**Background**

Owners of private pools want the floor, walls and waterline cleaned without a service visit. Our consumer brand sells pool equipment and needs a corded, tracked robotic pool cleaner, made under contract. The maker moulds plastics and assembles. It has a toolroom and regular suppliers for castings, sheet metal, turned parts, rubber, foam, extrusions, springs, electronics and motors.

**Goals**

- Clean a pool of 12 x 6 m, 1.5 m deep, in a 2 h cycle, steering itself.
- Filter at least 12 m³/h, and catch leaves as well as fine silt.
- Hold at least 2 litres of debris, up to 1 kg wet. The owner empties it from above and doesn't touch the dirt.
- Weigh at most 9 kg dry, so that one person can lift it out by a handle. The handle takes 200 N, because the robot comes out full of water.
- Let a service desk change brush surfaces, tracks and filters, and clear the pump, with no more than a screwdriver.
- Cost at most 190 euros ex works, without the supply.

**Constraints**

- 100,000 a year.
- At most 500 mm long, 470 mm wide and 330 mm high, to fit the brand's storage caddy.
- It runs from the brand's poolside supply, 29 V DC and 120 W, through a two-core floating cable 7.5 mm in diameter. The cable must not wind up as the robot turns, and people will haul the robot in by it.
- IP68 to a depth of 5 m, in water from 5 to 45 °C with chlorine or salt, and in full sun beside the pool.
- No finger may reach the running pump, also with the filter taken out. A 12 mm test finger decides.

**Design reasoning**

**1. What the pool asks of the machine**

The floor and walls of the largest pool come to 72 + 54 = 126 m². A 260 mm brush at 12 m/min sweeps 0.26 x 12 x 120 = 374 m² in 2 h, about three passes, which leaves room for turns and overlap. At 5 m the water presses with 0.05 N/mm². Out of the water, the handle sees 200 N. Under water I aim for a weight of about 6 N, so that the robot sinks but can still climb.

**2. One drive motor, and steering by water**

Two gear motors, one for each track, would steer positively. They need a second motor of 0.5 kg, shaft, pair of bearings and shaft seal. The cost aim speaks against that. One 24 V gear motor (120 rpm, 1 N m) drives both tracks, and a small sealed servo rocks a half drum over the pump by 34 degrees each way. Level, the drum sends the water to the top outlet. Tipped, it sends all of it out of one side.

A side jet has a bore of about 1,100 mm². At 12 m³/h its thrust is 1000 x 0.00333² / 0.0011 = 10 N, against some 6 N of weight on the tracks and whatever the inlet's suction adds, so the turn has to be tested. The price is that a clogged filter also weakens the steering.

**3. Pump in front of the basket**

A pump on top of the basket would shorten the robot. But the basket ends 215 mm above the floor, and the motor (88 mm) and its shaft (64 mm) would bring it to 367 mm, over the 330 mm limit. So the upright pump motor and the transverse gear motor share one dry housing in the nose, with the basket behind. One housing also needs only one large seal and one control board.

**4. Drive train**

- A 13-tooth pinion turns 52 internal teeth in the right front wheel, module 2. That gives 30 rpm and 4 N m. The wheel moves 40 track cogs of 10.1 mm per turn, so the robot travels 12 m/min with 4 / 0.0644 = 62 N before friction.
- The right track turns the rear roller, and the roller turns the left track. No cross shaft is needed, but the left track depends on every part before it.
- A second 13-tooth pinion takes the brush from the same ring, at 120 rpm. Its fins move at 28 m/min and so scrub the floor.
- The controller holds the motor under 1.9 N m. The tooth load is then 1.9 / 0.013 / cos 20° = 155 N. It overhangs the outer 6801 bearing by 25 mm with the bearings 17 mm apart, which puts 380 N on that bearing, against a static rating of about 1,000 N. The shaft's fork floats on the motor's flats, so the gearbox carries torque only.
- Wheels and rollers run in acetal bushes that the water lubricates. Ball bearings there would each need a seal.

**5. Tracks without a tensioner**

A sprung idler adds parts and a place for grit. The TPU tracks are moulded 7.5 mm shorter than their path, a stretch of 0.8%. I expect about 16 N in each run, to be tested. Ribs behind the wheel stubs and on the rear arms carry this pull into the chassis.

**6. Keeping 5 m of water out**

- The oval lid sees about 19,700 mm² x 0.05 = 1 kN, which pushes it shut. Its O-ring is squeezed radially by a fifth, so six snap clips only have to hold the lid down.
- The pump shaft runs in two twin-lip seals and the drive shaft in one. No screw hole passes the dry wall.
- The pump motor hangs on an aluminium plate under the lid. It takes 2.9 A x 29 V = 84 W and gives 65 W at the shaft. The plate spreads the other 19 W over the lid, which the pumped water cools.
- The lid may sag by about half a millimetre at full depth. Ribs limit this, and the impeller has 1 mm at its tips.

**7. Water path and fingers**

Water enters a floor slot inside a rubber skirt, rises into the basket, leaves through its walls, and is drawn up through a 66 mm throat. At 12 m³/h and 0.1 bar the pump must do 33 W of work from 65 W of shaft power. Vanes under the throat and in the rear duct keep fingers out. The throat's 20 are 10 mm apart at their tips, 8 mm above the motor lid, so a round of (5² + 8²) / 8 = 11.1 mm slips under them. But they are PP, 19 mm long and 1.3 mm thick at the tips, and a 12 mm finger need only bend each aside by 0.6 mm. Before release there must be 30, which it would have to bend by 2.5 mm. At 6.3 mm apart they stop all above (3.15² + 8²) / 8 = 9.2 mm but may catch more hair.

**8. A basket that comes out from above**

A bag under the robot would be cheaper, but the owner would have to turn the machine over. The basket lifts out by a bail, and its floor is a door with a finger latch. An inner net of 100 micron mesh holds 2.3 litres (a mean of 88 x 190 mm, 139 mm deep). Its floor is open over the inlet spout, by about 35 x 181 mm, so loose dirt falls out when the door is opened; matted leaves have to be shaken out of the net. Four pleated panels outside it give about 0.14 m² for silt.

**9. Trim, lifting and cable**

A foam block high in the nose and a steel strip low on the left balance the motors. Flaps over windows in the hull shut under suction and open when the robot is lifted. A clamp ties the cable to the chassis, so a haul doesn't reach the plug. A bought swivel with slip ring keeps the cable from winding up.

**Making it**

At 100,000 a year nearly every piece earns a mould.

- ASA for chassis, covers and grilles, against sun. Openings in the flanks are formed by slides.
- PP for wheels, basket and ducts. ABS for the filter frames, because the pleats are glued in.
- PP-GF30 for the dry housing: stiff, with little water uptake. The nose cap's bearing seat is bored after moulding, in one pass.
- Acetal for bushes, pinions, clips and latch. PA6-GF30 for the impeller.
- EPDM flaps, pressed or die-cut. TPE brush mats button onto sawn PVC tubes.
- Stamped 5052 plates. An output shaft of 316, turned, milled and ground.
- Bought: motors, servo, seals, bearings, connectors, cable swivel, filter packs and screws.

**Assembly and service**

1. Build the nose cap with shaft and gear motor, and the lid with the pump motor. Plug in the leads with the lid raised, then clip the housing shut. Screw the impeller and the servo on top.
2. Fit flap, skirt, springs and ballast to the chassis. Lower the motor unit in and screw it from below, then put the drive pinion on from outside.
3. Add throat, diverter, float, cable anchor, front shell and upper body, then manifold and rear duct.
4. Fit brush, roller, wheels and tracks. Clip on the side covers.
5. Fit impeller cover, basket and lid.

To clear the impeller, the cover, duct, manifold and diverter lift out from above.

**Check against the brief**

Three changes are not yet in the model: it still has only 20 vanes under the throat, and the side covers' barbs, and it lacks the ribs beside the front body screws.

- Size: met, 449 x 421 x about 295 mm over roller fins and side covers, within 500 x 470 x 330.
- Mass: met at a design mass of 7.5 kg, where 9 are allowed. The pieces add up to nearer 7.9 kg, so it has to be weighed.
- Power: met when running at rated load: 2.9 + 0.85 A for the motors and some 0.15 A for servo and board make 3.9 A, or 113 W of the 120 W. With the brush jammed the demand can pass 120 W, so the controller must slow the pump. To be tested.
- Debris: volume met, 2.3 litres against 2. The bail's 1 kg lift, and emptying with clean hands, are to be tested.
- Handle: to be tested. 200 N puts 166 N on each front body screw, only about 1.3 N/mm² in its thread, but it also bends the chassis's 3 mm ledge, 12.5 mm out from the tub's wall. Over some 33 mm of ledge that is 166 x 12.5 / (33 x 3² / 6) = 42 N/mm², and ASA yields at about 45. Before release, ribs beside these screws must tie the ledge to the tub.
- Fingers: not shown yet: the widest way, under the throat's 20 vanes, passes 11.1 mm while they stay straight, but they bend too easily. The 30 vanes must come first, then a trial with the 12 mm finger pressed against them. 2.5 mm takes only some 4 N at a tip, so if they let it in, they must reach down into sockets on the motor lid.
- Service with a screwdriver: met for brush mats, which unbutton, for filters, which snap out, and for the pump, under eight cross-head screws. The tracks stretch off behind the side covers, but the covers' barbs catch inside the hull with square faces, which won't let go. Screws into the chassis must replace the barbs before the moulds are cut; taking the covers off, and their hold in use, is to be tested.
- Cable: to be tested, both whether the swivel turns before the cable twists and how well the clamp grips. A haul also pulls on the swivel, so its maker must state what it bears.
- Flow, silt, steering, cleaning in 2 h, IP68 at 5 m, 5 to 45 °C, chlorine, salt and sun: to be tested.
- Climbing, and cleaning the waterline: to be tested. The top jet gives only about 4 N, so the grip depends on suction inside the skirt, where each 0.01 bar adds about 20 N.
- Cost: not costed; pieces, moulds and assembly have to be priced against the 190 euros before the moulds are ordered. The single gear motor, the tracks without tensioner and the plain bushes serve it.

Lip seals wear, and how long they keep the housing dry stays open: an endurance run at 5 m with silt must show it.

Weak spots I accept: the left track is driven last, and each mat is bare beside its seam, over 57 degrees on the brush and 82 on the roller.

design.py (build123d, millimetres) builds the pieces and their assembly, and ends with product, the parts list, where each made piece names the folder of its shop programs. Part 1 of 4:

FILE: design.py
"""Tracked robotic pool cleaner. The nose points to -x, the robot's right side is +y, the floor is z = 0."""

from functools import cache
from math import acos, atan2, copysign, cos, degrees, hypot, pi, radians, sin, tan

from build123d import *


# ---------------------------------------------------------------- Sizes: mouldings and screws
WALL, DRAFT, SEAT_DRAFT = 3, 1, 0.6
PLAY, SEAM = 0.3, 0.4
PILOT, CLEAR, BOSS = 3.3, 4.8, 8.4  # for 4.2 thread-forming screws
SMALL_PILOT, SMALL_CLEAR, SMALL_BOSS = 2.8, 4, 7.2  # for 3.5 thread-forming screws

# ---------------------------------------------------------------- Sizes: running gear
FRONT_AXLE, REAR_AXLE = (-150, 70), (181, 37.5)
FRONT_R, REAR_R = 63, 30.5  # under the track's band
WHEELBASE = hypot(REAR_AXLE[0] - FRONT_AXLE[0], REAR_AXLE[1] - FRONT_AXLE[1])
RAKE = degrees(atan2(FRONT_AXLE[1] - REAR_AXLE[1], REAR_AXLE[0] - FRONT_AXLE[0]))
TRACK_Y, TRACK_W, BAND_T, TREAD_H, COG_H = 166, 39, 3, 4, 5
TRACK_COGS, FRONT_COGS, REAR_COGS, COG_W = 96, 40, 20, 35.5
TRACK_GRIP = 1.2  # the free track is this much smaller all round than its wheels: 7.5 short, which gives some 16 N in each run
MODULE, RING_TEETH, PINION_TEETH, SHIFT, BACKLASH = 2, 52, 13, 0.3, 0.3
MESH = MODULE * (RING_TEETH - PINION_TEETH) / 2
DRIVE_ANGLE, BRUSH_ANGLE = 30, 240
PINION_Y, PINION_SEAT, PINION_WEB = 168, 16, 2.5
SHAFT_D, SHAFT_FLATS, PINION_LEAD = 8, 6, 0.1  # the drive pinion's seat, its size across two flats, and the play at the bore's mouth
BRUSH_SEAT, SEAT_ROOT = (10, 8), 0.5  # the brush pinion's acetal seat and its size across two flats; the radius at their roots
PINION_CORES, BRUSH_PINION_CORES = (3.2, 7.6), (3, 8)  # the eight cored holes, and their radius from the axis
FLANK_Y = 159.5  # outer face of the chassis
STUB_D, STUB_END, BUSH_D, BUSH_FLANGE = 30, 197.3, 35, 3
WHEEL_WEB, WHEEL_W = 26, 38.5
REAR_JOURNAL, REAR_BUSH_D, REAR_BUSH_Y, REAR_HEX, REAR_HEX_Y = 22, 29, (156, 183), 18, (183.3, 194)
ROLLER_D, ROLLER_END, ROLLER_FIN_R, ROLLER_ROWS, ROLLER_SEGMENTS, STAGGER = 50, 148, 48, 12, 11, 2  # the soft fins reach past the tracks, and fold as they sweep the floor
BRUSH_D, BRUSH_END, BRUSH_FIN_R, BRUSH_ROWS, BRUSH_SEGMENTS, CHEVRON = 40, 130, 37.5, 15, 15, 3  # its fins press on the floor
ROLLER_LAND, BRUSH_LAND, MAT_SEAM = 82, 57, 1.2  # degrees without fins about a mat's seam, where a thumb presses its buttons home
BUTTON_D, BUTTON_HEAD, BUTTON_PITCH, BUTTON_ANGLE = 5, 6.4, 48, 30  # a row on each side of the seam, between the tube's ribs
TUBE_WALL, TUBE_RIBS, MAT_T, FIN_T, PLUG_L = 2.2, 6, 2.4, (1.5, 1), 20
BRUSH_JOURNAL, BRUSH_BUSH_D, HOLDER_Y, EYE_D, EYE_END = 12, 17, (136, 152), 23, 165
HOLDER_SCREWS, SKID_Z = ((-119, 144), (-104, 144)), 8
COVER_Y, COVER_T = 205.8, 2.5
COVER_PEGS = ((92, 31), (120, 28), (232, 18))  # along the cover from the front axle, and to each side
COVER_CLIPS, CLIP_W, COVER_RIB, CLIP_CATCH_Y, CLIP_BARB = ((76, -1), (243, 1)), 16, 6, 155.6, 2.3

# ---------------------------------------------------------------- Sizes: the skin
# Rings: height at x = 0, slope along x, front, rear, half width, fullness in front and behind; then how far it sweeps up and in toward the nose.
WIDEST_X, SWEEP = 10, (-8, -113)  # the sweep begins behind the grille and ends in front of it
CREASE = (152.5, 0.168, -212, 203, 181, 3.6, 3.3, 50, 14)
HULL = (((100, 0.22, -215, 209, 185, 3.6, 3.3), (127, 0.2, -214, 206, 183.2, 3.6, 3.3, 26, 4), CREASE),
        (CREASE, (163, 0.15, -211, 196.5, 175, 3.7, 3.2, 45, 10), (183, 0.11, -208, 192.5, 169, 3.7, 3.2, 33, 6.3),
         (208, 0.06, -201, 189.5, 164, 3.6, 3.2, 18, 3.4), (233, 0.02, -193, 187.5, 160, 3.5, 3.2, 6, 1.6), (253, 0, -183, 183, 153, 3.45, 3.2),
         (269, 0, -172, 178, 142, 3.25, 3.2), (281, 0, -162, 170, 123, 3, 3.2), (291, 0, -150, 162, 96, 2.8, 3.2), (299, 0, -131, 154, 60, 2.7, 3.2)))
CREST, WAIST, TAIL = (-143, 296), (-15, 222), (183, 239)  # the upper body's top edge
# The opening for the hand, in rings that lie along the handle's top: its rounded mouth in the upper body, and the belly of the grip under it.
TOP_SLOPE = (WAIST[1] - CREST[1]) / (WAIST[0] - CREST[0])
TOP_Z = WAIST[1] - TOP_SLOPE * WAIST[0]
MOUTH = (tuple((TOP_Z - deep, TOP_SLOPE, front, 60, half, 2.5, 2)
               for deep, front, half in ((4.6, -127.9, 149.9), (2.6, -128.2, 150.2), (1, -129.4, 151.4), (0, -131.4, 153.4), (-0.8, -134.5, 156.5))),)
BELLY = (tuple((TOP_Z - deep, TOP_SLOPE, front, 60, half, n, 2)
               for deep, front, half, n in ((60, -196, 151, 3.3), (45, -173, 151, 3.05), (32, -154, 151, 2.9), (20, -139.5, 151, 2.72), (10, -130.5, 150.5, 2.57), (0, -127.6, 149.8, 2.48))),)
NOSE = (((70, 0, -205, 205, 185, 3.6, 3), (110, 0, -202, 205, 183, 3.6, 3), (150, 0, -192, 205, 178, 3.7, 3),
         (190, 0, -178, 205, 168, 3.8, 3), (225, 0, -161, 205, 157, 3.8, 3), (275, 0, -132, 205, 138, 3.8, 3)),)
DOME = (((200, 0.07, -155, 186, 159, 3.5, 3.2), (226, 0.06, -147, 183, 154, 3.5, 3.2), (243, 0.03, -130, 176, 146, 3.5, 3),
         (256, 0, -115, 164, 132, 3.5, 2.9), (267, -0.028, -102, 144, 109, 3.4, 2.7), (275.3, -0.04, -90, 112, 79, 3, 2.5),
         (280, -0.035, -69, 72, 53, 2.7, 2.3), (282.2, -0.03, -48, 42, 32, 2.5, 2.2), (283.1, -0.026, -24, 20, 12, 2.3, 2.1)),)
# The right scoop is a bowl beside the lid's spine, in rings about a point outside the dome; it narrows and rises toward the outlet's hump.
SCOOP = (((244.5, 0.055, -20, 66, 14, 3, 3), (248.5, 0.05, -35, 83, 58, 4.4, 4.4), (254, 0.04, -45, 92, 86, 5.2, 5.2), (264, 0.02, -51, 98, 102, 5.6, 5.6),
          (279, 0, -55, 104, 114, 5.6, 5.6), (295, 0, -57, 108, 122, 5.6, 5.6)),)
SCOOP_AT, SCOOP_TURN, SCOOP_BLEND = (31, 170), 3, 6
HUMP, HUMP_Z, HUMP_BLENDS = ((102, 181.5, 80, 38), (133, 179.6, 41, 12)), (232, 284), (16, 3)  # front, rear, half width and corner at two heights; foot and top
SHELL, DOME_WALL, RIM_W, GRIP_WALL = (2.6, 1.6), 2.3, 14, (-1.7, -1.7)  # walls as inset and drop of the rings
ROOF_T, TOP_ROUND, GRIP_ROUND = 3.2, 4.5, 3.5
SEAM_FOOT, SEAM_KNEE, SEAM_HEAD = (-60, 131), (-60, 144), (-190, 305)  # between upper body and front shell
SKIRT_LOW, SKIRT_TAIL = (-18, 122), (220, 179)
ARCH = ((-210, 81), (-179, 93, 20), (-167, 128, 30), (-144, 146, 20))
BROW, RIDGE_X = (-175, 196), -72
SLOT_Z, SLOT_W, SLOT_H, SMILE = 107, 50, 6, (101, 122, 115)  # the crease under the slot: its height in the middle and at its ends, its half width
HANDLE_VENT = (-131, 50)
GRILLE = ((-74.5, 241, 15), (-92.5, 206, 15), (-74.5, 182.5, 70), (-38, 153.5, 15.5), (-3, 214.5, 21))
GRILLE_BEAD, GRILLE_MIDDLE, GRILLE_NECK = (2.6, 1.6), (-53, 202), (96, 127)  # the bead's height and round
GRILLE_PLANE, CUP_INSET, CUP_DEPTH, CUP_T = (164, 0.05, -0.2), 1.9, 11, 1.8  # the flank's y at the grille's middle, and its slopes along x and z
SLATS, SLAT_PITCH, SLAT_ANGLE, SLAT_T = 9, 7.5, 61, 1.1
LID_SEAM = ((-74, 0), (-74, 51), (-49, 51, 3), (-44, 122, 90), (-35, 144, 20), (-4, 175), (220, 175), (220, 0))
OUTLET, OUTLET_FACE, CELL_PITCH = (134, 175, -41, 41, 12), ((90, 285.5), (153.5, 272, 260), (200, 245.5)), 13
TURRET, TURRET_D, TURRET_Z, GROMMET_HOLE = (-132, -66), 36, 228, 26  # the hole passes the cable's plug
HINGE, HINGE_Y, HINGE_W, HINGE_PIN, LID_OPEN, LID_STOP = (177, 222), 53, 12, 6, 100, 4
LINER_Z, LINER_SCREWS = 219, ((15, 92), (90, 92))
LATCH_X, LATCH_NOSE, LATCH_W, LATCH_LOW, LATCH_TOP = -96.5, -95.6, 99, 271, (279.6, 283.2)
LATCH_SCREW, LATCH_LEAF_Z, LATCH_LEAF_W, LATCH_ROOT, LATCH_HOOK_Z, LATCH_BARB, LATCH_SWING = (-49, 40.5), 265, 9, -64.5, 248, 2.4, 10
TONGUE_X, TONGUE_Y, BULKHEAD_X, NOSE_SHELF_Y, HULL_GAP = -152, (20, 36), -110, 151.4, 0.25
BODY_SCREWS, NOSE_SCREW, COVER_SCREW, GRIP_SCREW = ((-10, 172, 133), (192.5, 30, 180.5)), (-164, 62, 183), (-1, 145), (-144, 45, 278.5)
NOSE_GATE, BODY_GATE, GRIP_FRONT = (-205.4, 83.9), (205.1, 176.3), -163.6  # flats on which the gates are clipped off

# ---------------------------------------------------------------- Sizes: chassis
FLOOR_Z, TUB_FRONT, TUB_REAR, TUB_RADII, TUB_DRAFTS = 16, (-186, 70), (172, 80), (40, 72), (3, 6)
TUB_SHOULDER, TUB_WEB = (-132, 10.5), 30  # the step in each front corner, and the web behind each rear one
BRUSH_TUNNEL_R, ROLLER_TUNNEL_R = 39, 52
RIB_PITCH, RIB_H, RIM_Y = 6.5, 2, 165.3
STRUT_X, STRUT_Z = -162, (76, 135)  # behind each front stub, from over the brush up into the ledge
ARM_RIBS, ARM_RIB_PITCH, ARM_RIB_T, ARM_RIB_X, ARM_RIB_Y = 4, 9, 2.4, (98, 135, 148), 178  # on each rear arm: their start, and their crest's ends and height
SHELF, SHELF_Z = (-100, 146, 200), (13.4, 16.6)
POCKET, POCKET_Y, PLATE_Y, PLATE_SCREWS = (8, 68, 19, 68), 139, 173, ((0.5, 46), (75.5, 46))
INLET, INLET_TOP = (32, 56, -85, 85), 58
GUIDE_X, GUIDE_Y, GUIDE_Z, GUIDE_FLARE, GUIDE_GAP = 45, 96.5, (62, 98), 13, 0.6  # the fins that lead the basket onto the inlet
SKIRT_X, SKIRT_Y, SKIRT_L, STUD_D = (0, 88), 112, 280, 4.4
SKIRT_STUDS = (*((x, y) for x in SKIRT_X for y in (7, 44, 78, 120, 133)), (30, SKIRT_Y), (58, SKIRT_Y))
DRAIN_PITCH, DRAIN_ROWS, DRAIN_STUD_ANGLE = 21.5, ((23, 45), (48, 70)), 118
SPRINGS, SPRING_D, SPRING_WIRE, SPRING_FREE, SPRING_GRIP = ((12, 100), (100, 100)), 13, 0.8, 36, 0.25
FLOAT_Z, FLOAT_LOBE = (138, 172, 205), (-76, 72.5, 126)
POST_D, POST_Z = 17, 66  # the nose posts at their foot
ANCHOR_T, ANCHOR_LOW, CLAMP_H, CLAMP_SCREW_Y, CLAMP_BITE = 2.5, 158, 16, 10, 0.7  # the supply cable's anchor
BALLAST_AT, BALLAST, BALLAST_Z, BALLAST_SCREW_Y = (-119, -65), (12, 140, 5), 28, 50

# ---------------------------------------------------------------- Sizes: motor unit and pump
UNIT_X, UNIT_Y, UNIT_R, UNIT_Z, UNIT_FILLET = -86, 42, 60, (59, 127), 24
FLANGE_R, FLANGE_T, UNIT_LID_T, BEAD, CLIP_ANGLE = 68, 6, 3.5, (3, 0.9), 48
SPIGOT_R, CORD, SEAL_DROP, CAP_SEAL, UNIT_RIB_H = 56.75, 3, 1.8, (47, 2.5), 12
UNIT_LEGS, LEG_Z = ((-104, 40), (-70, 66)), 26
PUMP_AXIS, PUMP_FACE, WELL_Z = (-68, 0), 124, LEG_Z
PUMP_D, PUMP_L, PUMP_CIRCLE, DRIVE_D, DRIVE_L, DRIVE_CIRCLE, MOTOR_PILOT = 63, 88, 50, 42, 76, 35, 25
DRIVE_FACE, BARREL_D, BARREL_BORE, CAP_CIRCLE, CAP_ANGLES, CAP_T, EAR_L = 120, 53, 46, 62, (90, 210, 330), 4.5, 10
PUMP_PLATE, PUMP_PLATE_SCREWS, DRIVE_PLATE, DRIVE_PLATE_T = (-112, -35, -53, 53, 5), ((-90, 46), (-46, 46)), (-17.8, 17.8, -17.8, 17.8, 6), 2
MOTOR_SHAFT, SHAFT_L, PUMP_SEALS_AT, IMPELLER_SEAT = 8, 64, (7, 14), (6, 2.5)  # from the motor's face; the impeller's seat and its flat
TANG, FORK_W, FORK_AT, BEARINGS_AT, DRIVE_SEAL_AT = (4, 11), 4.1, 2.5, (13, 30), 37  # from the nose cap's face; the gear motor's shaft across its flats, and its end
BEARING, SHAFT_COLLAR, SEAL_LAND, LIP_SEAL = (12, 21, 5), 14, 10, (19, 7)  # ball bearing 6801; lip seals to DIN 3760, 10 x 19 x 7 and 8 x 19 x 7
BEARING_SEAT = BEARING[1] - 0.03  # grips the outer rings
BOARD_Z, BOARD_T, BOARD_R, BOARD_EDGE, BOARD_SCREWS = 84, 1.6, 52, -36, ((-131, -42), (-41, -42), (-86, -87))
SUPPLY_PLUG, PUMP_PLUG, DRIVE_PLUG, SERVO_PLUG = (-66, -80), (-50, -52), (-124, -57), (-86, -56)  # on the board
SOCKET, SOCKET_THREAD, CABLE_D, SACHET, SACHET_SIZE = (-96, -76), 20, 7.5, (-86, -58), (36, 20, 9)
THROAT_D, THROAT_TOP, THROAT_SCREWS, TIP_GAP = 66, 191, ((-102, 55.5), (-26.5, 55.5)), 1
DRUM_Z, DRUM_R, DRUM_HALF, DRUM_WINDOW, DUCT_WALL = 186, 46, 40.6, (35, 13), 2.4  # the window spans 33 degrees, and so does the hood's slot
STEER, DRUM_SWING, TRUNNION, CRANK_R = 34, 35, 8, 14  # the servo's swing, and the drum's to its stops
SERVO_X, SERVO_Y, SERVO_HALF, SERVO_TAB_X = (-159, -123), (-10, 30), 10, (-133, -130.5)  # a standard servo: 40 x 20 x 36
SERVO_HOLES, SERVO_ARM_X, FORK_X = ((-14, 34), (-5, 5)), (-120.6, -115.6), (-115.1, -112.1)  # its holes are 48 x 10
SERVO_SOCKET, SERVO_THREAD, BRACKET_SCREWS = (-121, -62), 12, ((-123, -28), (-123, 48))
JET = ((-80, 215, 4), (-80, 202, 8), (-64, 187, 8), (-35, 187, 7), (-35, 215, 4))  # the bore of a jet pipe
JET_END, JET_WALL, JET_SPLIT, JET_TAB, JET_PEGS, FLAP_T, FLAP_HOLE = 100, 1.7, 211, 229, ((-72, 224), (-57.5, 224), (-43, 224)), 1.5, 2.6
TOP_PORT, TOP_PORT_Z, DUCT_SCREW, DUCT_MOUTH, VANE_PITCH = (-103, 32), 238, (-75, 41), -25.2, 10.8
DUCT_KNEE, DUCT_TOP, DUCT_FLANGE = (-75, 266, 20), 274, 277.5  # the rear duct's roof, and the top of its flange
SWIVEL, SWIVEL_D, SWIVEL_L, SWIVEL_GLAND, BALL_X, BALL_D = (40, 262), 30, 110, 20, -30, 46

# ---------------------------------------------------------------- Sizes: filter basket
BASKET_X, BASKET_Z, BASKET_DECK, BASKET_WALL, BASKET_LIFT = 53.5, 42, 199, 2.2, 210
BASKET_HALF, DECK_HALF, COLLAR_HALF, NET_HALF = (57, 108), (64, 115), (54, 105), (48.5, 99.5)
PANEL_Z, PANEL_H, LONG_PANEL, SHORT_PANEL, PANEL_RIB, PLEAT_DEPTH, PLEAT_PITCH = 125, 128, 184, 80, 4.5, 7, 6
NET_Z, NET_DRAFT, MESH_T = 58, 2.2, 0.3
BAIL_Z, BAIL_EYE, PIN_D, SPOUT_Z, SPOUT_STUDS, INLET_FLAP_T = 205.5, 7.4, 4, 66, ((33.6, 25), (33.6, 75)), 1.5
HEAD_SKIRT_Z, HEAD_CATCH_Z, HEAD_BARB, HEAD_BARB_Y, HEAD_BARB_W = 190, 192.4, 0.9, (25, 75), 12
DOOR_RIM, DOOR_GAP, DOOR_HINGE, DOOR_LUG_Y, DOOR_OPEN = 47, 0.4, (116, 52), (73, 80), 100
DOOR_CATCH_Z, DOOR_BARB, DOOR_TAB, DOOR_TAB_SWING, PANEL_NOTCH = 68, 2.7, 20, 7, (28, 34)
GASKET_T, GASKET_SQUEEZED, GASKET_W = 6, 4.4, (-3.4, 5.6)  # its edges, from the collar's outer face

# ---------------------------------------------------------------- Sketch and feature tools
# A sketch is a list of corners (u, v) or (u, v, radius). Along z, (u, v) is (x, y); along y it is (x, z); along x it is (y, z).


def spot(u, v, w, axis):
    return Vector({"z": (u, v, w), "y": (u, w, v), "x": (w, u, v)}[axis])


def polar(r, angle, centre=(0, 0)):
    return centre[0] + r * cos(radians(angle)), centre[1] + r * sin(radians(angle))


def rect(u0, u1, v0, v1, r=0):
    return [(u0, v0, r), (u1, v0, r), (u1, v1, r), (u0, v1, r)]


def both_sides(half):
    """A sketch that is symmetric about v = 0, from its half at +v."""
    return [*half, *((p[0], -p[1], *p[2:]) for p in reversed(half) if p[1])]


def corners(sketch):
    """Each corner with its radius and the directions to its two neighbours."""
    at = [Vector(p[0], p[1]) for p in sketch]
    return [(p, sketch[k][2] if len(sketch[k]) > 2 else 0, (at[k - 1] - p).normalized(), (at[(k + 1) % len(at)] - p).normalized())
            for k, p in enumerate(at)]


def grown(sketch, by):
    """The sketch offset outward (inward if negative)."""
    hand = copysign(1, sum(a[0] * b[1] - a[1] * b[0] for a, b in zip(sketch, [*sketch[1:], sketch[0]])))
    out = []
    for p, r, back, on in corners(sketch):
        n1, n2 = Vector(-back.Y, back.X) * hand, Vector(on.Y, -on.X) * hand
        q = p + (n1 + n2) * (by / (1 + n1.dot(n2)))
        out.append((q.X, q.Y, r and max(r + by * copysign(1, hand * on.cross(back).Z), 0.2)))
    return out


def outline(sketch, w=0, axis="z"):
    """The sketch as a closed wire of lines and arcs at level w."""
    ends, edges = [], []
    for p, r, back, on in corners(sketch):
        half = radians(back.get_angle(on)) / 2
        arc = (p + back * (r / tan(half)), p + (back + on).normalized() * (r / sin(half) - r), p + on * (r / tan(half))) if r else (p,)
        ends.append([spot(q.X, q.Y, w, axis) for q in arc])
    for arc, following in zip(ends, [*ends[1:], ends[0]]):
        if len(arc) > 1:
            edges.append(Edge.make_three_point_arc(*arc))
        if (following[0] - arc[-1]).length > 1e-6:
            edges.append(Edge.make_line(arc[-1], following[0]))
    return Wire(edges)


def stack(levels, axis="z"):
    """A ruled loft through (sketch, level) pairs."""
    return Solid.make_loft([outline(sketch, w, axis) for sketch, w in levels], ruled=True)


def pad(sketch, a, b, draft=0, axis="z"):
    """The sketch extruded from level a, where it has its size, to level b; draft narrows it on the way."""
    if draft:
        return stack([(sketch, a), (grown(sketch, -abs(b - a) * tan(radians(draft))), b)], axis)
    return Solid.extrude(Face(outline(sketch, a, axis)), spot(0, 0, b - a, axis))


def turned(sketch, centre=(0, 0), axis="z"):
    """A sketch of (radius, level) revolved about the axis through centre."""
    plane = Plane(spot(*centre, 0, axis), x_dir=spot(cos(1), sin(1), 0, axis), z_dir=spot(cos(1), sin(1), 0, axis).cross(spot(0, 0, 1, axis)))
    return Solid.revolve(plane * Face(outline(sketch)), 360, Axis(spot(*centre, 0, axis), spot(0, 0, 1, axis)))


def peg(d, centre, a, b, draft=0, axis="z"):
    """A round post or hole of diameter d at level a; draft narrows it toward b."""
    return turned([(0, a), (d / 2, a), (d / 2 - abs(b - a) * tan(radians(draft)), b), (0, b)], centre, axis)


def pilot(d, centre, mouth, bottom, axis="z"):
    """The cored hole for a thread-forming screw."""
    return peg(d, centre, mouth, bottom, SEAT_DRAFT, axis)


def tube(d, bore, centre, a, b, draft=DRAFT, axis="z"):
    """A hollow boss that stands on level a; its wall thins toward b."""
    lean = abs(b - a) * tan(radians(draft))
    return turned([(bore / 2, a), (d / 2, a), (d / 2 - lean, b), (bore / 2 + lean, b)], centre, axis)


def mirrored(*shapes):
    """The shapes, and their images on the robot's other side."""
    return [*shapes, *(s.mirror(Plane.XZ) for s in shapes)]


def around(shape, count, axis=Axis.Y, start=0):
    return [shape.rotate(axis, start + 360 * k / count) for k in range(count)]


def cut(*shapes):
    add(list(shapes), mode=Mode.SUBTRACT)


def keep(shape):
    add(shape, mode=Mode.INTERSECT)


def ring(z, slope, front, rear, half, n_front, n_rear, rise=0, tuck=0):
    """A plan section of a cover on the plane z + slope * x. n: 2 is an ellipse, 4 nearly square. Toward the nose it sweeps up by rise and in by tuck."""
    points, steps = [], 40 if rise else 20
    for k in range(steps + 1):
        t = pi * k / steps
        reach, n = (WIDEST_X - front, n_front) if k < steps / 2 else (rear - WIDEST_X, n_rear)
        r = (abs(cos(t)) ** n + abs(sin(t)) ** n) ** (-1 / n)
        along = min(max((WIDEST_X - reach * r * cos(t) - SWEEP[0]) / (SWEEP[1] - SWEEP[0]), 0), 1)
        swept = along ** 2 * (3 - 2 * along)
        x = WIDEST_X - (reach - tuck * swept) * r * cos(t)
        points.append(Vector(x, (half - tuck * swept) * r * sin(t) * (0 < k < steps), z + slope * x + rise * swept))
    way = Vector(0, points[1].Y * steps / 20, 0)
    side = Edge.make_spline(points, [way, -way], parameters=[20 * k / steps for k in range(steps + 1)], scale=False)
    return Wire([side, side.mirror(Plane.XZ)])


def sewn(*sheets):
    """The solid that these faces and shells enclose."""
    return Solid(Shell([face for sheet in sheets for face in sheet.faces()]))


@cache
def skin(runs, inset=0.0, drop=0.0):
    """A solid lofted through runs of rings, with a crease where two runs meet; inset and drop give the room inside a wall."""
    rings = [[ring(z - drop, s, f + inset, r - inset, h - inset, *more) for z, s, f, r, h, *more in run] for run in runs]
    return sewn(Face(rings[0][0]), *(Shell.make_loft(run) for run in rings), Face(rings[-1][-1]))


# ---------------------------------------------------------------- Running gear
DRIVE_AXIS, BRUSH_AXIS = polar(MESH, DRIVE_ANGLE, FRONT_AXLE), polar(MESH, BRUSH_ANGLE, FRONT_AXLE)


def lean(length, draft=SEAT_DRAFT):
    return length * tan(radians(draft))


def pinion_turn(angle):
    """How a pinion at that angle about the front axle stands, to mesh with the ring gear."""
    return angle - (RAKE + angle) * RING_TEETH / PINION_TEETH


def oval(less, w, axis="y", front=FRONT_AXLE, rear=REAR_AXLE):
    """The outline round both wheels, less a margin."""
    r1, r2 = FRONT_R - less, REAR_R - less
    way, open_by = degrees(atan2(rear[1] - front[1], rear[0] - front[0])), degrees(acos((r1 - r2) / WHEELBASE))
    a = [spot(*polar(r1, way + t, front), w, axis) for t in (open_by, 180, -open_by)]
    b = [spot(*polar(r2, way + t, rear), w, axis) for t in (-open_by, 0, open_by)]
    return Wire([Edge.make_three_point_arc(*a), Edge.make_line(a[2], b[0]), Edge.make_three_point_arc(*b), Edge.make_line(b[2], a[0])])


def oval_body(levels, **where):
    return Solid.make_loft([oval(less, w, **where) for less, w in levels], ruled=True)


def gear_outline(teeth, root, tip, fat, z):
    """Involute teeth of 20 degrees, one of them on +x; fat is added to each flank."""
    pitch = MODULE * teeth / 2
    base = pitch * cos(radians(20))

    def involute(r):
        a = acos(min(base / r, 1))
        return tan(a) - a

    half = (MODULE * (pi / 4 + SHIFT * tan(radians(20))) + fat) / pitch + involute(pitch)
    flank = [(r, degrees(half - involute(r))) for r in (root + (tip - root) * k / 5 for k in range(6))]
    edges = []
    for k in range(teeth):
        mid, step = 360 * k / teeth, 360 / teeth
        up, down = ([Vector(*polar(r, mid + way * a), z) for r, a in flank] for way in (-1, 1))
        edges += [Edge.make_spline(up, parameters=list(range(6))), Edge.make_line(up[-1], down[-1]),
                  Edge.make_spline(down[::-1], parameters=list(range(6))),
                  Edge.make_line(down[0], Vector(*polar(root, mid + step - flank[0][1]), z))]
    return Wire(edges)


def gear(teeth, root, tip, fat, a, b):
    """A drafted gear that has its size at level a."""
    less = lean(abs(b - a))
    return Solid.make_loft([gear_outline(teeth, root, tip, fat, a), gear_outline(teeth, root - less, tip - less, fat - less, b)], ruled=True)


def sprocket(r, count):
    """A wheel's outline, with a groove for each cog of the track; one groove lies on +x."""
    root = r - COG_H - PLAY
    return [polar(radius, 360 * k / count + degrees(side / radius)) for k in range(count)
            for radius, side in ((r, -2.9), (root, -2.1), (root, 2.1), (r, 2.9))]


def flatted(d, flats, a, b, draft=0):
    """A round with two flats, which look along x."""
    return peg(d, (0, 0), a, b, draft) & pad(rect(-flats / 2, flats / 2, -d, d), a, b, draft)


FREE_R = (FRONT_R - TRACK_GRIP, REAR_R - TRACK_GRIP)  # under the free track's band


def track_place(s):
    """The point under the band, and the outward direction, at s along the free track's pitch line from the bottom of the front wheel."""
    (front, rear), run = FREE_R, REAR_AXLE[0] - FRONT_AXLE[0]
    r1, r2, top = front + BAND_T / 2, rear + BAND_T / 2, 90 - 2 * RAKE
    rear_arc = radians(top + 90) * r2
    if s < run:
        return (FRONT_AXLE[0] + s, FRONT_AXLE[1] - front), -90
    if s < run + rear_arc:
        angle = degrees((s - run) / r2) - 90
        return polar(rear, angle, REAR_AXLE), angle
    if s < 2 * run + rear_arc:
        return polar(s - run - rear_arc, top + 90, polar(rear, top, REAR_AXLE)), top
    angle = top + degrees((s - 2 * run - rear_arc) / r1)
    return polar(front, angle, FRONT_AXLE), angle


TRACK_LENGTH = 2 * (REAR_AXLE[0] - FRONT_AXLE[0]) + sum(radians(180 + way * 2 * RAKE) * (r + BAND_T / 2) for r, way in zip(FREE_R, (1, -1)))
COG_PITCH = TRACK_LENGTH / TRACK_COGS
FIRST_COG = -radians(90 + RAKE) * (FREE_R[0] + BAND_T / 2) % (2 * COG_PITCH)  # a tread rib stands at the nose


def make_track():
    """Endless band with cogs inside and a tread rib on every second cog; the ribs run out toward the outer edge.
    It has its free length here: stretched over the wheels, which stand on fixed axles, it tensions itself."""
    def rib(high):
        return [(BAND_T - 1, -5.5), (BAND_T + high * 0.35, -3.2), (BAND_T + high, -1.7), (BAND_T + high, 1.7), (BAND_T + high * 0.35, 3.2),
                (BAND_T - 1, 5.5)]

    cog = pad([(1, -2.3), (-COG_H, -1.5), (-COG_H, 1.5), (1, 2.3)], 0, COG_W - PLAY, axis="y")
    tread = stack([(rib(TREAD_H), 0), (rib(TREAD_H), TRACK_W - 6), (rib(TREAD_H / 2), TRACK_W)], "y")
    places = [Pos(x, 0, z) * Rot(0, -angle, 0) for (x, z), angle in (track_place(FIRST_COG + k * COG_PITCH) for k in range(TRACK_COGS))]
    with BuildPart() as track:
        add(oval_body([(TRACK_GRIP - BAND_T, 0), (TRACK_GRIP - BAND_T, TRACK_W)]))
        cut(oval_body([(TRACK_GRIP, -1), (TRACK_GRIP, TRACK_W + 1)]))
        add([p * cog for p in places] + [p * tread for p in places[::2]])
    return track.part


def make_front_wheel():
    """Sprocket outside, ring gear inside, four spokes; z runs outboard from the track's inner edge."""
    ring_root, hub_start = MODULE * (RING_TEETH / 2 + 1.25 + SHIFT), FLANK_Y + BUSH_FLANGE + PLAY - TRACK_Y
    hub_end, hub_r = STUB_END - PLAY - TRACK_Y, BUSH_D / 2 + WALL
    window = [(26, -7, 5), (45, -20, 2), (49.5, 0, 30), (45, 20, 2), (26, 7, 5)]
    with BuildPart() as wheel:
        add(pad(sprocket(FRONT_R, FRONT_COGS), COG_W, 0, SEAT_DRAFT))
        add(turned([(0, COG_W), (FRONT_R - PLAY, COG_W), (FRONT_R - PLAY, WHEEL_W, 1), (0, WHEEL_W)]))
        cut(gear(RING_TEETH, ring_root - 4.1, ring_root + 0.1, BACKLASH / 2, -1, WHEEL_WEB))
        cut(peg(2 * ring_root, (0, 0), WHEEL_W + 1, WHEEL_WEB + 2.4, 2))
        add(turned([(0, hub_start), (hub_r - 0.3, hub_start), (hub_r + 0.1, WHEEL_WEB + 1), (hub_r, hub_end), (0, hub_end)]))
        add(around(pad(rect(hub_r - 1, ring_root + 0.5, -0.9, 0.9), WHEEL_WEB + 2.4, hub_end), 4, Axis.Z, 45))
        cut(*around(pad(window, WHEEL_WEB - 0.5, WHEEL_W), 4, Axis.Z))
        cut(turned([(0, hub_start - 1), (BUSH_D / 2 + 1.6, hub_start - 1), (BUSH_D / 2 + PLAY / 2, hub_start + 0.5),
                    (BUSH_D / 2 + PLAY / 2 - lean(hub_end - hub_start), hub_end + 1), (0, hub_end + 1)]))
    return wheel.part


def make_front_bush():
    """Flanged plain bearing; its lug lies in a slot of the stub."""
    length, bore = STUB_END - FLANK_Y - 0.1, STUB_D / 2 + 0.2
    with BuildPart() as bush:
        add(turned([(bore + 0.5, 0), (21, 0), (21, BUSH_FLANGE), (BUSH_D / 2, BUSH_FLANGE), (BUSH_D / 2 - lean(length - BUSH_FLANGE), length - 0.6),
                    (BUSH_D / 2 - 1, length), (bore - lean(length), length), (bore, 0.5)]))
        add(pad(rect(bore - 2.5, bore + 0.5, -1.4, 1.4), length, length - 8, SEAT_DRAFT))
    return bush.part


def make_wheel_disc():
    with BuildPart() as disc:
        add(turned([(CLEAR / 2, 0), (9, 0), (9.2, -2.5), (10.9, -2.5), (11.4, -2), (11.5, 0), (22, 0), (22, WALL, 1.2), (CLEAR / 2, WALL)]))
    return disc.part


def hexagon(flats):
    return [(*polar(flats / 2 / cos(pi / 6), 60 * k), 1.5) for k in range(6)]


def six_holes(a, b):
    return [peg(3.8, polar(6, 60 * k), a, b, SEAT_DRAFT) for k in range(6)]


def make_rear_wheel():
    start, floor = (y - TRACK_Y for y in REAR_HEX_Y)
    inside = 2 * (REAR_R - COG_H - WALL)
    with BuildPart() as wheel:
        add(pad(sprocket(REAR_R, REAR_COGS), COG_W, 0, SEAT_DRAFT))
        add(turned([(0, COG_W), (REAR_R - 2 * PLAY, COG_W), (REAR_R - 2 * PLAY, WHEEL_W, 1), (0, WHEEL_W)]))
        cut(peg(inside, (0, 0), -1, floor, SEAT_DRAFT), peg(inside, (0, 0), WHEEL_W + 1, floor + WALL, 3))
        add(peg(REAR_HEX + 8, (0, 0), floor, start, DRAFT))
        cut(stack([(hexagon(REAR_HEX + 2.1), start - 0.5), (hexagon(REAR_HEX + 0.1), start + 0.5), (hexagon(REAR_HEX - 0.1), floor)]))
        cut(peg(CLEAR, (0, 0), start, WHEEL_W), *(peg(3, polar(6.8, 60 * k), start, WHEEL_W) for k in range(6)))
    return wheel.part


def make_rear_bush():
    """Ribbed plain bearing; its key fills the slot through which the roller goes in."""
    length, bore, r = REAR_BUSH_Y[1] - REAR_BUSH_Y[0], REAR_JOURNAL / 2 + PLAY / 2, REAR_BUSH_D / 2
    with BuildPart() as bush:
        add(turned([(bore + 0.5, 0), (r - 1.1, 0), (r - 1.1 + lean(length), length), (bore - lean(length), length), (bore, 0.5)]))
        add([pad(rect(r - 2, r + 0.5, -1.3, 1.3), length, 0, SEAT_DRAFT).rotate(Axis.Z, 30 * k) & peg(2 * r, (0, 0), length + 1, -1, SEAT_DRAFT)
             for k in range(2, 11)])
        add([pad(rect(r - 6, r + 1, v - 1.2, v + 1.2), length, 0, SEAT_DRAFT) - peg(2 * r - 3.6, (0, 0), -1, length + 1)
             for v in (-bore + 0.85, bore - 0.85)])
    return bush.part


def tube_section(d):
    """The bore of an extruded roller tube, with its driving ribs."""
    r = d / 2 - TUBE_WALL
    return r, [[polar(hypot(u, v), 360 * k / TUBE_RIBS + degrees(atan2(v, u))) for u, v, _ in rect(r - 2, r + 1, -1.1, 1.1)]
               for k in range(TUBE_RIBS)]


def button_places(end):
    """The buttons of a mat, clear of the plugs in its tube; z points out along each."""
    count = int(2 * (end - PLUG_L - BUTTON_D) // BUTTON_PITCH) + 1
    return [Rot(0, 0, way * BUTTON_ANGLE) * Pos(0, 0, (k - (count - 1) / 2) * BUTTON_PITCH) * Rot(0, 90, 0) for way in (1, -1) for k in range(count)]


def make_tube(d, end):
    r, ribs = tube_section(d)
    with BuildPart() as pipe:
        with BuildSketch():
            Circle(d / 2)
            Circle(r, mode=Mode.SUBTRACT)
            add([Face(outline(rib)) for rib in ribs])
        extrude(amount=end, both=True)
        cut(*(place * peg(BUTTON_D, (0, 0), r - 1, d / 2 + 1) for place in button_places(end)))
    return pipe.part


def make_roller_tube():
    return make_tube(ROLLER_D, ROLLER_END)


def make_brush_tube():
    return make_tube(BRUSH_D, BRUSH_END)


def make_mat(d, end, fin_r, rows, land, twists):
    """Wraps round its tube and buttons into it along both edges, so the tube drives it and a worn one peels off. Its seam lies on +x.
    It carries rows of soft slit fins, in segments that are turned against each other by twists."""
    root, pitch, (foot, tip), r = d / 2 + MAT_T, 2 * end / len(twists), FIN_T, BUTTON_D / 2
    catch = ((d / 2 - TUBE_WALL) ** 2 - (BUTTON_HEAD / 2) ** 2) ** 0.5
    fin = pad(both_sides([(root - 1.4, foot / 2), (fin_r, tip / 2)]), -pitch / 2 + 0.6, pitch / 2 - 0.6)
    button = turned([(0, d / 2 + 1), (r, d / 2 + 1), (r, catch), (BUTTON_HEAD / 2, catch), (BUTTON_HEAD / 2, catch - 0.7), (r - 0.8, catch - 2.6), (0, catch - 2.6)])
    with BuildPart() as mat:
        add(turned(rect(d / 2, root, -end, end)))
        cut(pad(rect(0, d, -MAT_SEAM / 2, MAT_SEAM / 2), -end, end))
        add([Rot(0, 0, land / 2 + (360 - land) * row / (rows - 1) + twist) * Pos(0, 0, (k + 0.5) * pitch - end) * fin
             for k, twist in enumerate(twists) for row in range(rows)])
        add([place * button for place in button_places(end)])
    return mat.part


def make_roller_skin():
    return make_mat(ROLLER_D, ROLLER_END, ROLLER_FIN_R, ROLLER_ROWS, ROLLER_LAND, [STAGGER * (k % 2 - 0.5) for k in range(ROLLER_SEGMENTS)])


def make_brush_skin():
    middle = BRUSH_SEGMENTS // 2
    return make_mat(BRUSH_D, BRUSH_END, BRUSH_FIN_R, BRUSH_ROWS, BRUSH_LAND, [CHEVRON * (abs(k - middle) - middle / 2) for k in range(BRUSH_SEGMENTS)])


def tube_plug(d):
    """Feature: the flange that closes a roller tube at z = 0, its flooding holes, and the slotted plug that drives the tube."""
    r = d / 2 - TUBE_WALL - PLAY
    add(turned([(0, 0), (r - WALL, 0), (r - WALL + lean(PLUG_L), -PLUG_L), (r - 1, -PLUG_L), (r - lean(PLUG_L), 1 - PLUG_L), (r, 0), (d / 2 + 2, 0),
                (d / 2 + 2, WALL, 1), (0, WALL)]))
    cut(*around(pad(rect(r - 4, r + 1, -1.4, 1.4), -PLUG_L - 1, 0, SEAT_DRAFT), TUBE_RIBS, Axis.Z))
    cut(*around(peg(3.5, polar(r - WALL - 2.3, 30), -1, WALL + 1), TUBE_RIBS, Axis.Z))


def make_roller_adapter():
    shoulder, start, end = REAR_BUSH_Y[0] - PLAY - ROLLER_END, *(y - ROLLER_END for y in REAR_HEX_Y)
    with BuildPart() as adapter:
        tube_plug(ROLLER_D)
        add(turned([(0, 1), (14, 1), (13.8, shoulder), (REAR_JOURNAL / 2, shoulder), (REAR_JOURNAL / 2 - lean(start - shoulder), start), (0, start)]))
        add(stack([(hexagon(REAR_HEX), start), (hexagon(REAR_HEX - 0.2), end - 0.6), (hexagon(REAR_HEX - 1.2), end)]))
        cut(turned([(0, -1), (11, -1), (10.9, shoulder - WALL), (8.2, shoulder - WALL), (8, end - 21), (0, end - 21)]))
        cut(pilot(PILOT, (0, 0), end, end - 18), *six_holes(end, end - 18))
    return adapter.part


def make_brush_adapter(driven=False):
    """The idle one ends in its bearing; the driven one carries the pinion on two flats, which bear the gear motor's whole torque when the brush jams."""
    shoulder, seat = HOLDER_Y[0] - 2 - PLAY - BRUSH_END, PINION_Y - BRUSH_END
    (seat_r, flat), top = ((size + PINION_LEAD) / 2 for size in BRUSH_SEAT), seat + PINION_SEAT
    end, end_r = (seat, seat_r) if driven else (EYE_END - BRUSH_END, BRUSH_JOURNAL / 2 - 1)
    with BuildPart() as adapter:
        tube_plug(BRUSH_D)
        add(turned([(0, 1), (10, 1), (10, shoulder), (BRUSH_JOURNAL / 2, shoulder), (BRUSH_JOURNAL / 2 - lean(end - shoulder), end - 0.5),
                    (end_r, end), (0, end)]))
        cut(peg(6.6, (0, 0), -1, end - WALL, DRAFT))
        if driven:
            add(peg(2 * seat_r, (0, 0), seat, top, 0.55))
            beside_flat = [(flat, seat, SEAT_ROOT), (BRUSH_JOURNAL, seat), (BRUSH_JOURNAL, top), (flat - lean(PINION_SEAT, 0.55), top)]
            cut(*around(across(beside_flat, BRUSH_JOURNAL), 2, Axis.Z), pilot(SMALL_PILOT, (0, 0), top, seat + 1))
    return adapter.part


def make_brush_drive_adapter():
    return make_brush_adapter(True)


def make_brush_bush():
    length, bore = EYE_END - HOLDER_Y[0], BRUSH_JOURNAL / 2 + PLAY / 2
    with BuildPart() as bush:
        add(turned([(bore + 0.5, -2), (11, -2), (11, 0), (BRUSH_BUSH_D / 2, 0), (BRUSH_BUSH_D / 2 - lean(length), length - 0.5),
                    (BRUSH_BUSH_D / 2 - 0.7, length), (bore - lean(length + 1.5), length), (bore, -1.5)]))
    return bush.part


def make_brush_holder(side=1):
    """Bearing eye with a guard disc. The eye lies in a slot of the chassis's flank, which keeps the pinion in mesh; its keeled foot is screwed under the floor."""
    (x, z), (a, b), foot_z = BRUSH_AXIS, HOLDER_Y, FLOOR_Z - WALL
    heel, toe = HOLDER_SCREWS[0][0] - 8, HOLDER_SCREWS[1][0] + 7
    neck = [(x + 4, z + 11), (x + 4, z - 11), (x + 20, SKID_Z), (toe - 16, SKID_Z), (toe - 4, foot_z), (toe - 4, FLOOR_Z), (heel - 4, FLOOR_Z), (heel - 6, z - 6)]
    rib = [(x + 5, z - 9), (x + 22, foot_z), (heel + 1, foot_z), (heel + 1, FLOOR_Z), (x + 23.5, FLOOR_Z), (x + 8, z - 6.5)]
    keel_draft = pad([(a + WALL, foot_z), (b, foot_z), (b, 0), (a + WALL - lean(foot_z, DRAFT), 0)], x, toe, axis="x")
    with BuildPart() as holder:
        add([peg(2 * 21, BRUSH_AXIS, a, a + WALL, axis="y"), pad(neck, a, a + WALL, axis="y"), peg(EYE_D, BRUSH_AXIS, a, EYE_END, SEAT_DRAFT, "y")])
        cut(keel_draft)
        add(pad(rib, a, b, SEAT_DRAFT, "y"))
        add(pad([(heel, a), (toe, a, 4), (toe, b, 4), (heel, b)], foot_z, FLOOR_Z))
        cut(peg(BRUSH_BUSH_D - 0.05, BRUSH_AXIS, a, EYE_END + 1, SEAT_DRAFT, "y"), *(peg(CLEAR, at, foot_z - 1, FLOOR_Z + 1) for at in HOLDER_SCREWS))
        if side < 0:
            mirror(about=Plane.XZ, mode=Mode.REPLACE)
    return holder.part


def make_pinion(seat=(SHAFT_D, SHAFT_FLATS), cores=PINION_CORES):
    """Drives the ring gear from the motor. The inner two thirds of its drafted bore grip the output shaft's flats."""
    (d, flats), (core_d, core_r) = seat, cores
    pitch, high = MODULE * PINION_TEETH / 2, PINION_SEAT + PINION_WEB
    with BuildPart() as pinion:
        add(gear(PINION_TEETH, pitch - MODULE * (1.25 - SHIFT), pitch + MODULE * (1 + SHIFT), -BACKLASH / 4, 0, high))
        cut(flatted(d + PINION_LEAD, flats + PINION_LEAD, 0, PINION_SEAT, 0.55), peg(4.4, (0, 0), 0, high + 1), peg(d + 2.1, (0, 0), -0.5, 0.6, 45))
        cut(*(peg(core_d, polar(core_r, 45 * k + 22.5), -1, PINION_SEAT, SEAT_DRAFT) for k in range(8)))
    return pinion.part


def make_brush_pinion():
    """Drives the brush from the ring gear. It has the drive pinion's teeth, and a wider bore for the acetal adapter."""
    return make_pinion(BRUSH_SEAT, BRUSH_PINION_CORES)


COVER_AXLES = dict(axis="z", front=(0, 0), rear=(WHEELBASE, 0))


def cover_pegs():
    return [(s, way * v) for s, v in COVER_PEGS for way in (1, -1)]


def make_side_cover():
    """Dished plate with a raised rim. x runs from the front axle to the rear one, z outboard from its inner face."""
    catch = CLIP_CATCH_Y - COVER_Y
    with BuildPart() as cover:
        add(oval_body([(0.3, 0), (0.32, 1.9), (0.8, 3.1), (1.8, 4.1), (3.5, 4.6)], **COVER_AXLES))
        cut(oval_body([(16, COVER_T), (8.5, 4.8)], **COVER_AXLES))
        cut(oval_body([(2.7, -0.2), (3.4, 2)], **COVER_AXLES) - oval_body([(15.5, -0.3), (8, 2.1)], **COVER_AXLES))
        (s0, v0), (s1, v1) = COVER_PEGS[0], COVER_PEGS[-1]
        add([pad([(s0 - 10, way * (v0 + 1) - 0.8), (s1 + 8, way * (v1 - 0.7) - 0.8), (s1 + 8, way * (v1 - 0.7) + 0.8),
                  (s0 - 10, way * (v0 + 1) + 0.8)], 0, -COVER_RIB, DRAFT) for way in (1, -1)])
        add(pad(rect(COVER_CLIPS[0][0], COVER_CLIPS[1][0], -0.8, 0.8), 0, -COVER_RIB, DRAFT))
        add([peg(9, at, 0, -18, SEAT_DRAFT) for at in cover_pegs()])
        cut(*(peg(6, at, -18, 0, SEAT_DRAFT) for at in cover_pegs()))
        for s, way in COVER_CLIPS:
            add(pad(rect(s - 1.4, s + 1.4, -CLIP_W / 2, CLIP_W / 2), 0, catch - 5, SEAT_DRAFT))
            barb = [(s + way * u, catch - v) for u, v in ((0, 0), (CLIP_BARB, 0), (CLIP_BARB, 1), (0.6, 5), (0, 5))]
            add(pad(barb, 1 - CLIP_W / 2, CLIP_W / 2 - 1, axis="y"))
    return cover.part


# ---------------------------------------------------------------- Chassis and what is fixed to it
FLOOR_TOP = FLOOR_Z + WALL
LEDGE = ((-200, 120), (-170, 120), (-146, 149), (-60, 137.5), (-24, BODY_SCREWS[0][2]), (-3, BODY_SCREWS[0][2]), (186, BODY_SCREWS[1][2]),
         (220, BODY_SCREWS[1][2]))  # the tub's rim


def height(line, x):
    """The height of a polyline at x."""
    a, b = next(((a, b) for a, b in zip(line, line[1:]) if x <= b[0]), line[-2:])
    return a[1] + (b[1] - a[1]) * (x - a[0]) / (b[0] - a[0])


def raised(line, by):
    return [(p[0], p[1] + by, *p[2:]) for p in line]

def across(sketch, half=200):
    """A side view, extruded through the whole width."""
    return pad(sketch, -half, half, axis="y")


def under(line, by=0, half=200):
    """All that lies under a line of the side view."""
    return across([*raised(line, by), (line[-1][0], -40), (line[0][0], -40)], half)


def left_and_right(places):
    return [(p[0], way * p[1], *p[2:]) for p in places for way in (1, -1)]


def tub_plan(z, depth=0.0):
    """The tub's outline at height z. depth: 0 outside, 1 inside."""
    front = TUB_FRONT[0] - lean(z - TUB_FRONT[1], TUB_DRAFTS[0]) + depth * WALL
    rear = TUB_REAR[0] + lean(z - TUB_REAR[1], TUB_DRAFTS[1]) - depth * WALL
    half = FLANK_Y - depth * (4 - lean(z - FLOOR_Z, 0.55))
    shoulder, step = TUB_SHOULDER[0] - lean(z - TUB_FRONT[1], DRAFT) + depth * 2.5, FLANK_Y - TUB_SHOULDER[1] - depth * 1.8 + lean(z - TUB_FRONT[1])
    return both_sides([(front, step - (shoulder - front), TUB_RADII[0] - depth * 3.5), (shoulder, step), (shoulder, half, 3.4 - depth * 2.4),
                       (rear, half, TUB_RADII[1] - depth * 3.5)])


def tunnel(axle, r, way, half=200):
    """The room round a roller: an arc about its axle, open downward and toward the end of the robot."""
    x, z = polar(r / cos(radians(44)), 90 + way * 44, axle)
    return across([(x - way * lean(z + 30, 2), -30), (x, z, r), (way * 280, z), (way * 280, -30)], half)


def tunnels(depth):
    return tunnel(BRUSH_AXIS, BRUSH_TUNNEL_R + depth * WALL, -1), tunnel(REAR_AXLE, ROLLER_TUNNEL_R + depth * WALL, 1)


def tub(depth):
    return stack([(tub_plan(z, depth), z) for z in (FLOOR_Z + depth * WALL, 200 + depth)]).cut(*tunnels(depth))


def on_flank(s, v):
    """A place on the side cover, as (x, z)."""
    return polar(v, 90 - RAKE, polar(s, -RAKE, FRONT_AXLE))


def frame_inner(z):
    return FLANK_Y - 2.6 - lean(z - 6, 0.55)


def shelf_top(y):
    return SHELF_Z[1] - lean(y - FLANK_Y)


def tub_ribs():
    """Upright ribs round the rear half, which flare under the rim, and across the nose."""
    def rib(at, angle, z0, z1, leaning, flare):
        def section(z, high):
            return [polar(v, angle + 90, polar(u + leaning * (z - 120), angle, at)) for u, v in ((-1, -2.4), (high, -1.2), (high, 1.2), (-1, 2.4))], z
        return stack([section(z0, RIB_H), *([section(z1 - 16, RIB_H)] if flare else []), section(z1, RIB_H + flare)])

    def top(x):
        return height(LEDGE, x) - WALL / 2

    def frame_top(x):
        return FRONT_AXLE[1] + (FRONT_R - 2) / cos(radians(2 * RAKE)) - lean(x - FRONT_AXLE[0], 2 * RAKE)

    (front, *_), _, _, (rear, _, r) = tub_plan(120)[:4]
    centre, slope, ribs = (rear - r, FLANK_Y - r), lean(1, TUB_DRAFTS[1]), []
    for k in range(19):
        x = centre[0] - 4 - k * RIB_PITCH
        ribs.append(rib((x, FLANK_Y), 90, frame_top(x), top(x), 0, 0))
    for k in range(17):
        angle = 90 - degrees((k + 0.45) * RIB_PITCH / r)
        x, leaning = polar(r, angle, centre)[0], slope * cos(radians(angle))
        over_tunnel = REAR_AXLE[1] + max(ROLLER_TUNNEL_R ** 2 - (REAR_AXLE[0] - x) ** 2, 0) ** 0.5
        ribs.append(rib(polar(r, angle, centre), angle, frame_top(x) if k < 3 else max(frame_top(x) + 4, over_tunnel + 1),
                        top(x + 6 * cos(radians(angle))), leaning, min(k / 2, 4)))
    ribs += [rib((rear, (k + 0.5) * RIB_PITCH), 0, REAR_AXLE[1] + ROLLER_TUNNEL_R + 1, top(rear + 8), slope, 4) for k in range(14)]
    ribs += [rib((front, (k + 0.5) * RIB_PITCH), 180, BRUSH_AXIS[1] + BRUSH_TUNNEL_R + 1, LEDGE[0][1], lean(1, TUB_DRAFTS[0]), 0) for k in range(12)]
    return mirrored(*ribs)


def under_ledge(line=LEDGE):
    """All that lies under the ledge, whose underside is drafted toward both flanks."""
    def section(y):
        return [*raised(line, lean(abs(y) - BODY_SCREWS[0][1], 0.55) - WALL), (line[-1][0], -40), (line[0][0], -40)], y
    return stack([section(y) for y in (-240, -149.5, 149.5, 240)], "y")


def tub_ledge():
    """The flange that closes the gap between the tub and the covers."""
    slab = (under(LEDGE, half=190) & across(rect(-199, 219, 110, 200))) - under_ledge()
    nose_side = across(rect(-220, SEAM_FOOT[0], 0, 300))
    return [slab & nose_side & skin(NOSE, SHELL[0] + HULL_GAP, SHELL[1]), (slab - nose_side) & skin(HULL, SHELL[0] + HULL_GAP, SHELL[1])]


def corner_strip(a, b, low, top):
    """The side view of a strip that leans with the tub's rear corner, from a to b behind the corner's start."""
    def start(z):
        return tub_plan(z)[3][0] - TUB_RADII[1]
    return [(start(low) + a, low), (start(low) + b, low), (start(top) + b, top), (start(top) + a, top)]


def stub_strut():
    """Ties the plate behind the right wheel stub to the tub's corner, so that the ring gear stays in mesh under the track's pull."""
    low, top = STRUT_Z
    return pad(rect(STRUT_X - WALL / 2, STRUT_X + WALL / 2, 100, FLANK_Y - 1), top, low, SEAT_DRAFT) & under_ledge()


def arm_ribs():
    """They carry the track's pull from the right roller bearing to the tub, and step down to pass under the rear wheel's rim."""
    (start, crest, step), root, end = ARM_RIB_X, frame_inner(0), REAR_AXLE[0] - 5
    plan = pad([(start, root), (end, root), (end, RIM_Y), (step, RIM_Y), (step - 1, ARM_RIB_Y), (crest, ARM_RIB_Y), (start + 1, FLANK_Y + 1.5)], 0, 2 * REAR_AXLE[1])
    heights = [REAR_AXLE[1] + (k - (ARM_RIBS - 1) / 2) * ARM_RIB_PITCH for k in range(ARM_RIBS)]
    return [plan & pad(rect(0, REAR_AXLE[0], z - ARM_RIB_T / 2, z + ARM_RIB_T / 2), root, ARM_RIB_Y, SEAT_DRAFT, "y") for z in heights]


def side_frame():
    """The right flank: plate, rim, wheel stub, roller bearing, cover sockets, plate bosses and the shelf over the track."""
    plate = oval_body([(0.5, 150), (0.5, FLANK_Y)]) & pad([(frame_inner(0), 0), (170, 0), (170, 140), (frame_inner(140), 140)], -230, 230, axis="x")
    rim = oval_body([(0.5, FLANK_Y), (0.7, RIM_Y)]) - oval_body([(3.3, FLANK_Y), (3.1, RIM_Y)])
    span = across(rect(SHELF[0], SHELF[1], 0, SHELF_Z[0]))
    shelf = pad([(SHELF[0], FLANK_Y - 2), (SHELF[1], FLANK_Y - 2), (SHELF[1], SHELF[2], 18), (SHELF[0], SHELF[2], 18)], SHELF_Z[0], 20)
    shelf &= pad([(150, 0), (210, 0), (210, shelf_top(210)), (150, shelf_top(150))], -230, 230, axis="x")
    skid = pad(rect(SHELF[0] + 3, SHELF[1] - 3, FLANK_Y - 2.4, FLANK_Y), SHELF_Z[0], SKID_Z, 2)
    stub_rib = pad(rect(3, STUB_D / 2 - 2, -1.1, 1.1), FLANK_Y, STUB_END - 4, SEAT_DRAFT, "y")
    ribs = [rib.translate(spot(*FRONT_AXLE, 0, "y")) for rib in around(stub_rib, 4, start=45)]
    web = pad(corner_strip(10, TUB_WEB, FLOOR_Z, 100), FLANK_Y - 8, FLANK_Y - 1, axis="y") & oval_body([(0.5, 150), (0.5, FLANK_Y)])
    return [plate - span, rim - span, web, shelf, skid, *ribs,
            tube(STUB_D, STUB_D - 6.4, FRONT_AXLE, FLANK_Y, STUB_END, SEAT_DRAFT, "y"),
            peg(BOSS + 0.4, FRONT_AXLE, FLANK_Y, STUB_END, SEAT_DRAFT, "y"),
            peg(REAR_BUSH_D + 6, REAR_AXLE, FLANK_Y, REAR_BUSH_Y[1], SEAT_DRAFT, "y"),
            *(tube(13.4, 8.5, on_flank(*at), FLANK_Y, COVER_Y - COVER_RIB, SEAT_DRAFT, "y") for at in cover_pegs()),
            *(peg(SMALL_BOSS, at, FLANK_Y, PLATE_Y, DRAFT, "y") for at in PLATE_SCREWS)]


def pocket_wall(depth):
    """The right side pocket as it bulges into the tub. depth: 1 is its face in the tub."""
    x0, x1, _, top = POCKET
    t, r = 3.6 * depth, 2 + 3 * depth
    return pad([(x0 - t, POCKET_Y - t, r), (x1 + t, POCKET_Y - t, r), (x1 + t, FLANK_Y), (x0 - t, FLANK_Y)], FLOOR_Z, top + depth * WALL, DRAFT)


def flank_openings():
    """What the right slide forms through the wall: the pocket with its drain window, the windows for the cover's clips, and a relief over the web."""
    x0, x1, z0, z1 = POCKET
    clips = [pad([on_flank(s + way * u, v) for u, v, _ in rect(-2.8, 1.1, -CLIP_W / 2 - 0.3, CLIP_W / 2 + 0.3)], FLANK_Y, 154, DRAFT, "y")
             for s, way in COVER_CLIPS]
    relief = pad(corner_strip(TUB_WEB - 13, TUB_WEB - 2, FLOOR_TOP + 1, 73), FLANK_Y, FLANK_Y - 2.4, 20, "y")
    return [relief, pad(rect(x0, x1, z0, z1, 2), FLANK_Y, POCKET_Y, DRAFT, "y"),
            pad(rect(x0 - 3.9, x0 + 2, z0 + 10, z1 - 12), FLANK_Y, POCKET_Y + 5, DRAFT, "y"), *clips]


def snout_hole():
    return peg(26.5, DRIVE_AXIS, FLANK_Y + 1, 154, SEAT_DRAFT, "y")


def roller_seat():
    """The right seat of the rear bush, and the slot through which the roller goes in."""
    x, z = REAR_AXLE
    return [peg(REAR_BUSH_D - 0.04, REAR_AXLE, REAR_BUSH_Y[1], 155, SEAT_DRAFT, "y"),
            pad(rect(x, 220, z - 11.6, z + 11.6), REAR_BUSH_Y[1], 155, SEAT_DRAFT, "y")]


def brush_slot():
    """The seat of the right brush holder's eye, open downward."""
    (x, z), r = BRUSH_AXIS, EYE_D / 2
    return pad([(x - r, 0), (x + r, 0), (x + r, z + r, r - 0.05), (x - r, z + r, r - 0.05)], RIM_Y + 1, 155, SEAT_DRAFT, "y")


def drain_windows():
    return [pad(rect((k - 4) * DRAIN_PITCH + 2, (k - 3) * DRAIN_PITCH - 2, z0, z1), 150, 120, DRAFT, "x") for k in range(8) for z0, z1 in DRAIN_ROWS]


def drain_studs():
    return [(polar(ROLLER_TUNNEL_R, DRAIN_STUD_ANGLE, REAR_AXLE)[0], k * DRAIN_PITCH) for k in (-3.5, -2.5, -0.5, 0.5, 2.5, 3.5)]


def inlet(by, top=INLET_TOP):
    return pad(grown(rect(*INLET, 2), by), FLOOR_Z, top, 1.5)


def inlet_wall():
    """Its top is bevelled, to find the basket's spout."""
    return stack([(grown(rect(*INLET, 2), 2.5 - lean(z - FLOOR_Z, 1.5) - bevel), z) for z, bevel in ((FLOOR_Z, 0), (INLET_TOP - 4, 0), (INLET_TOP, 1.3))])
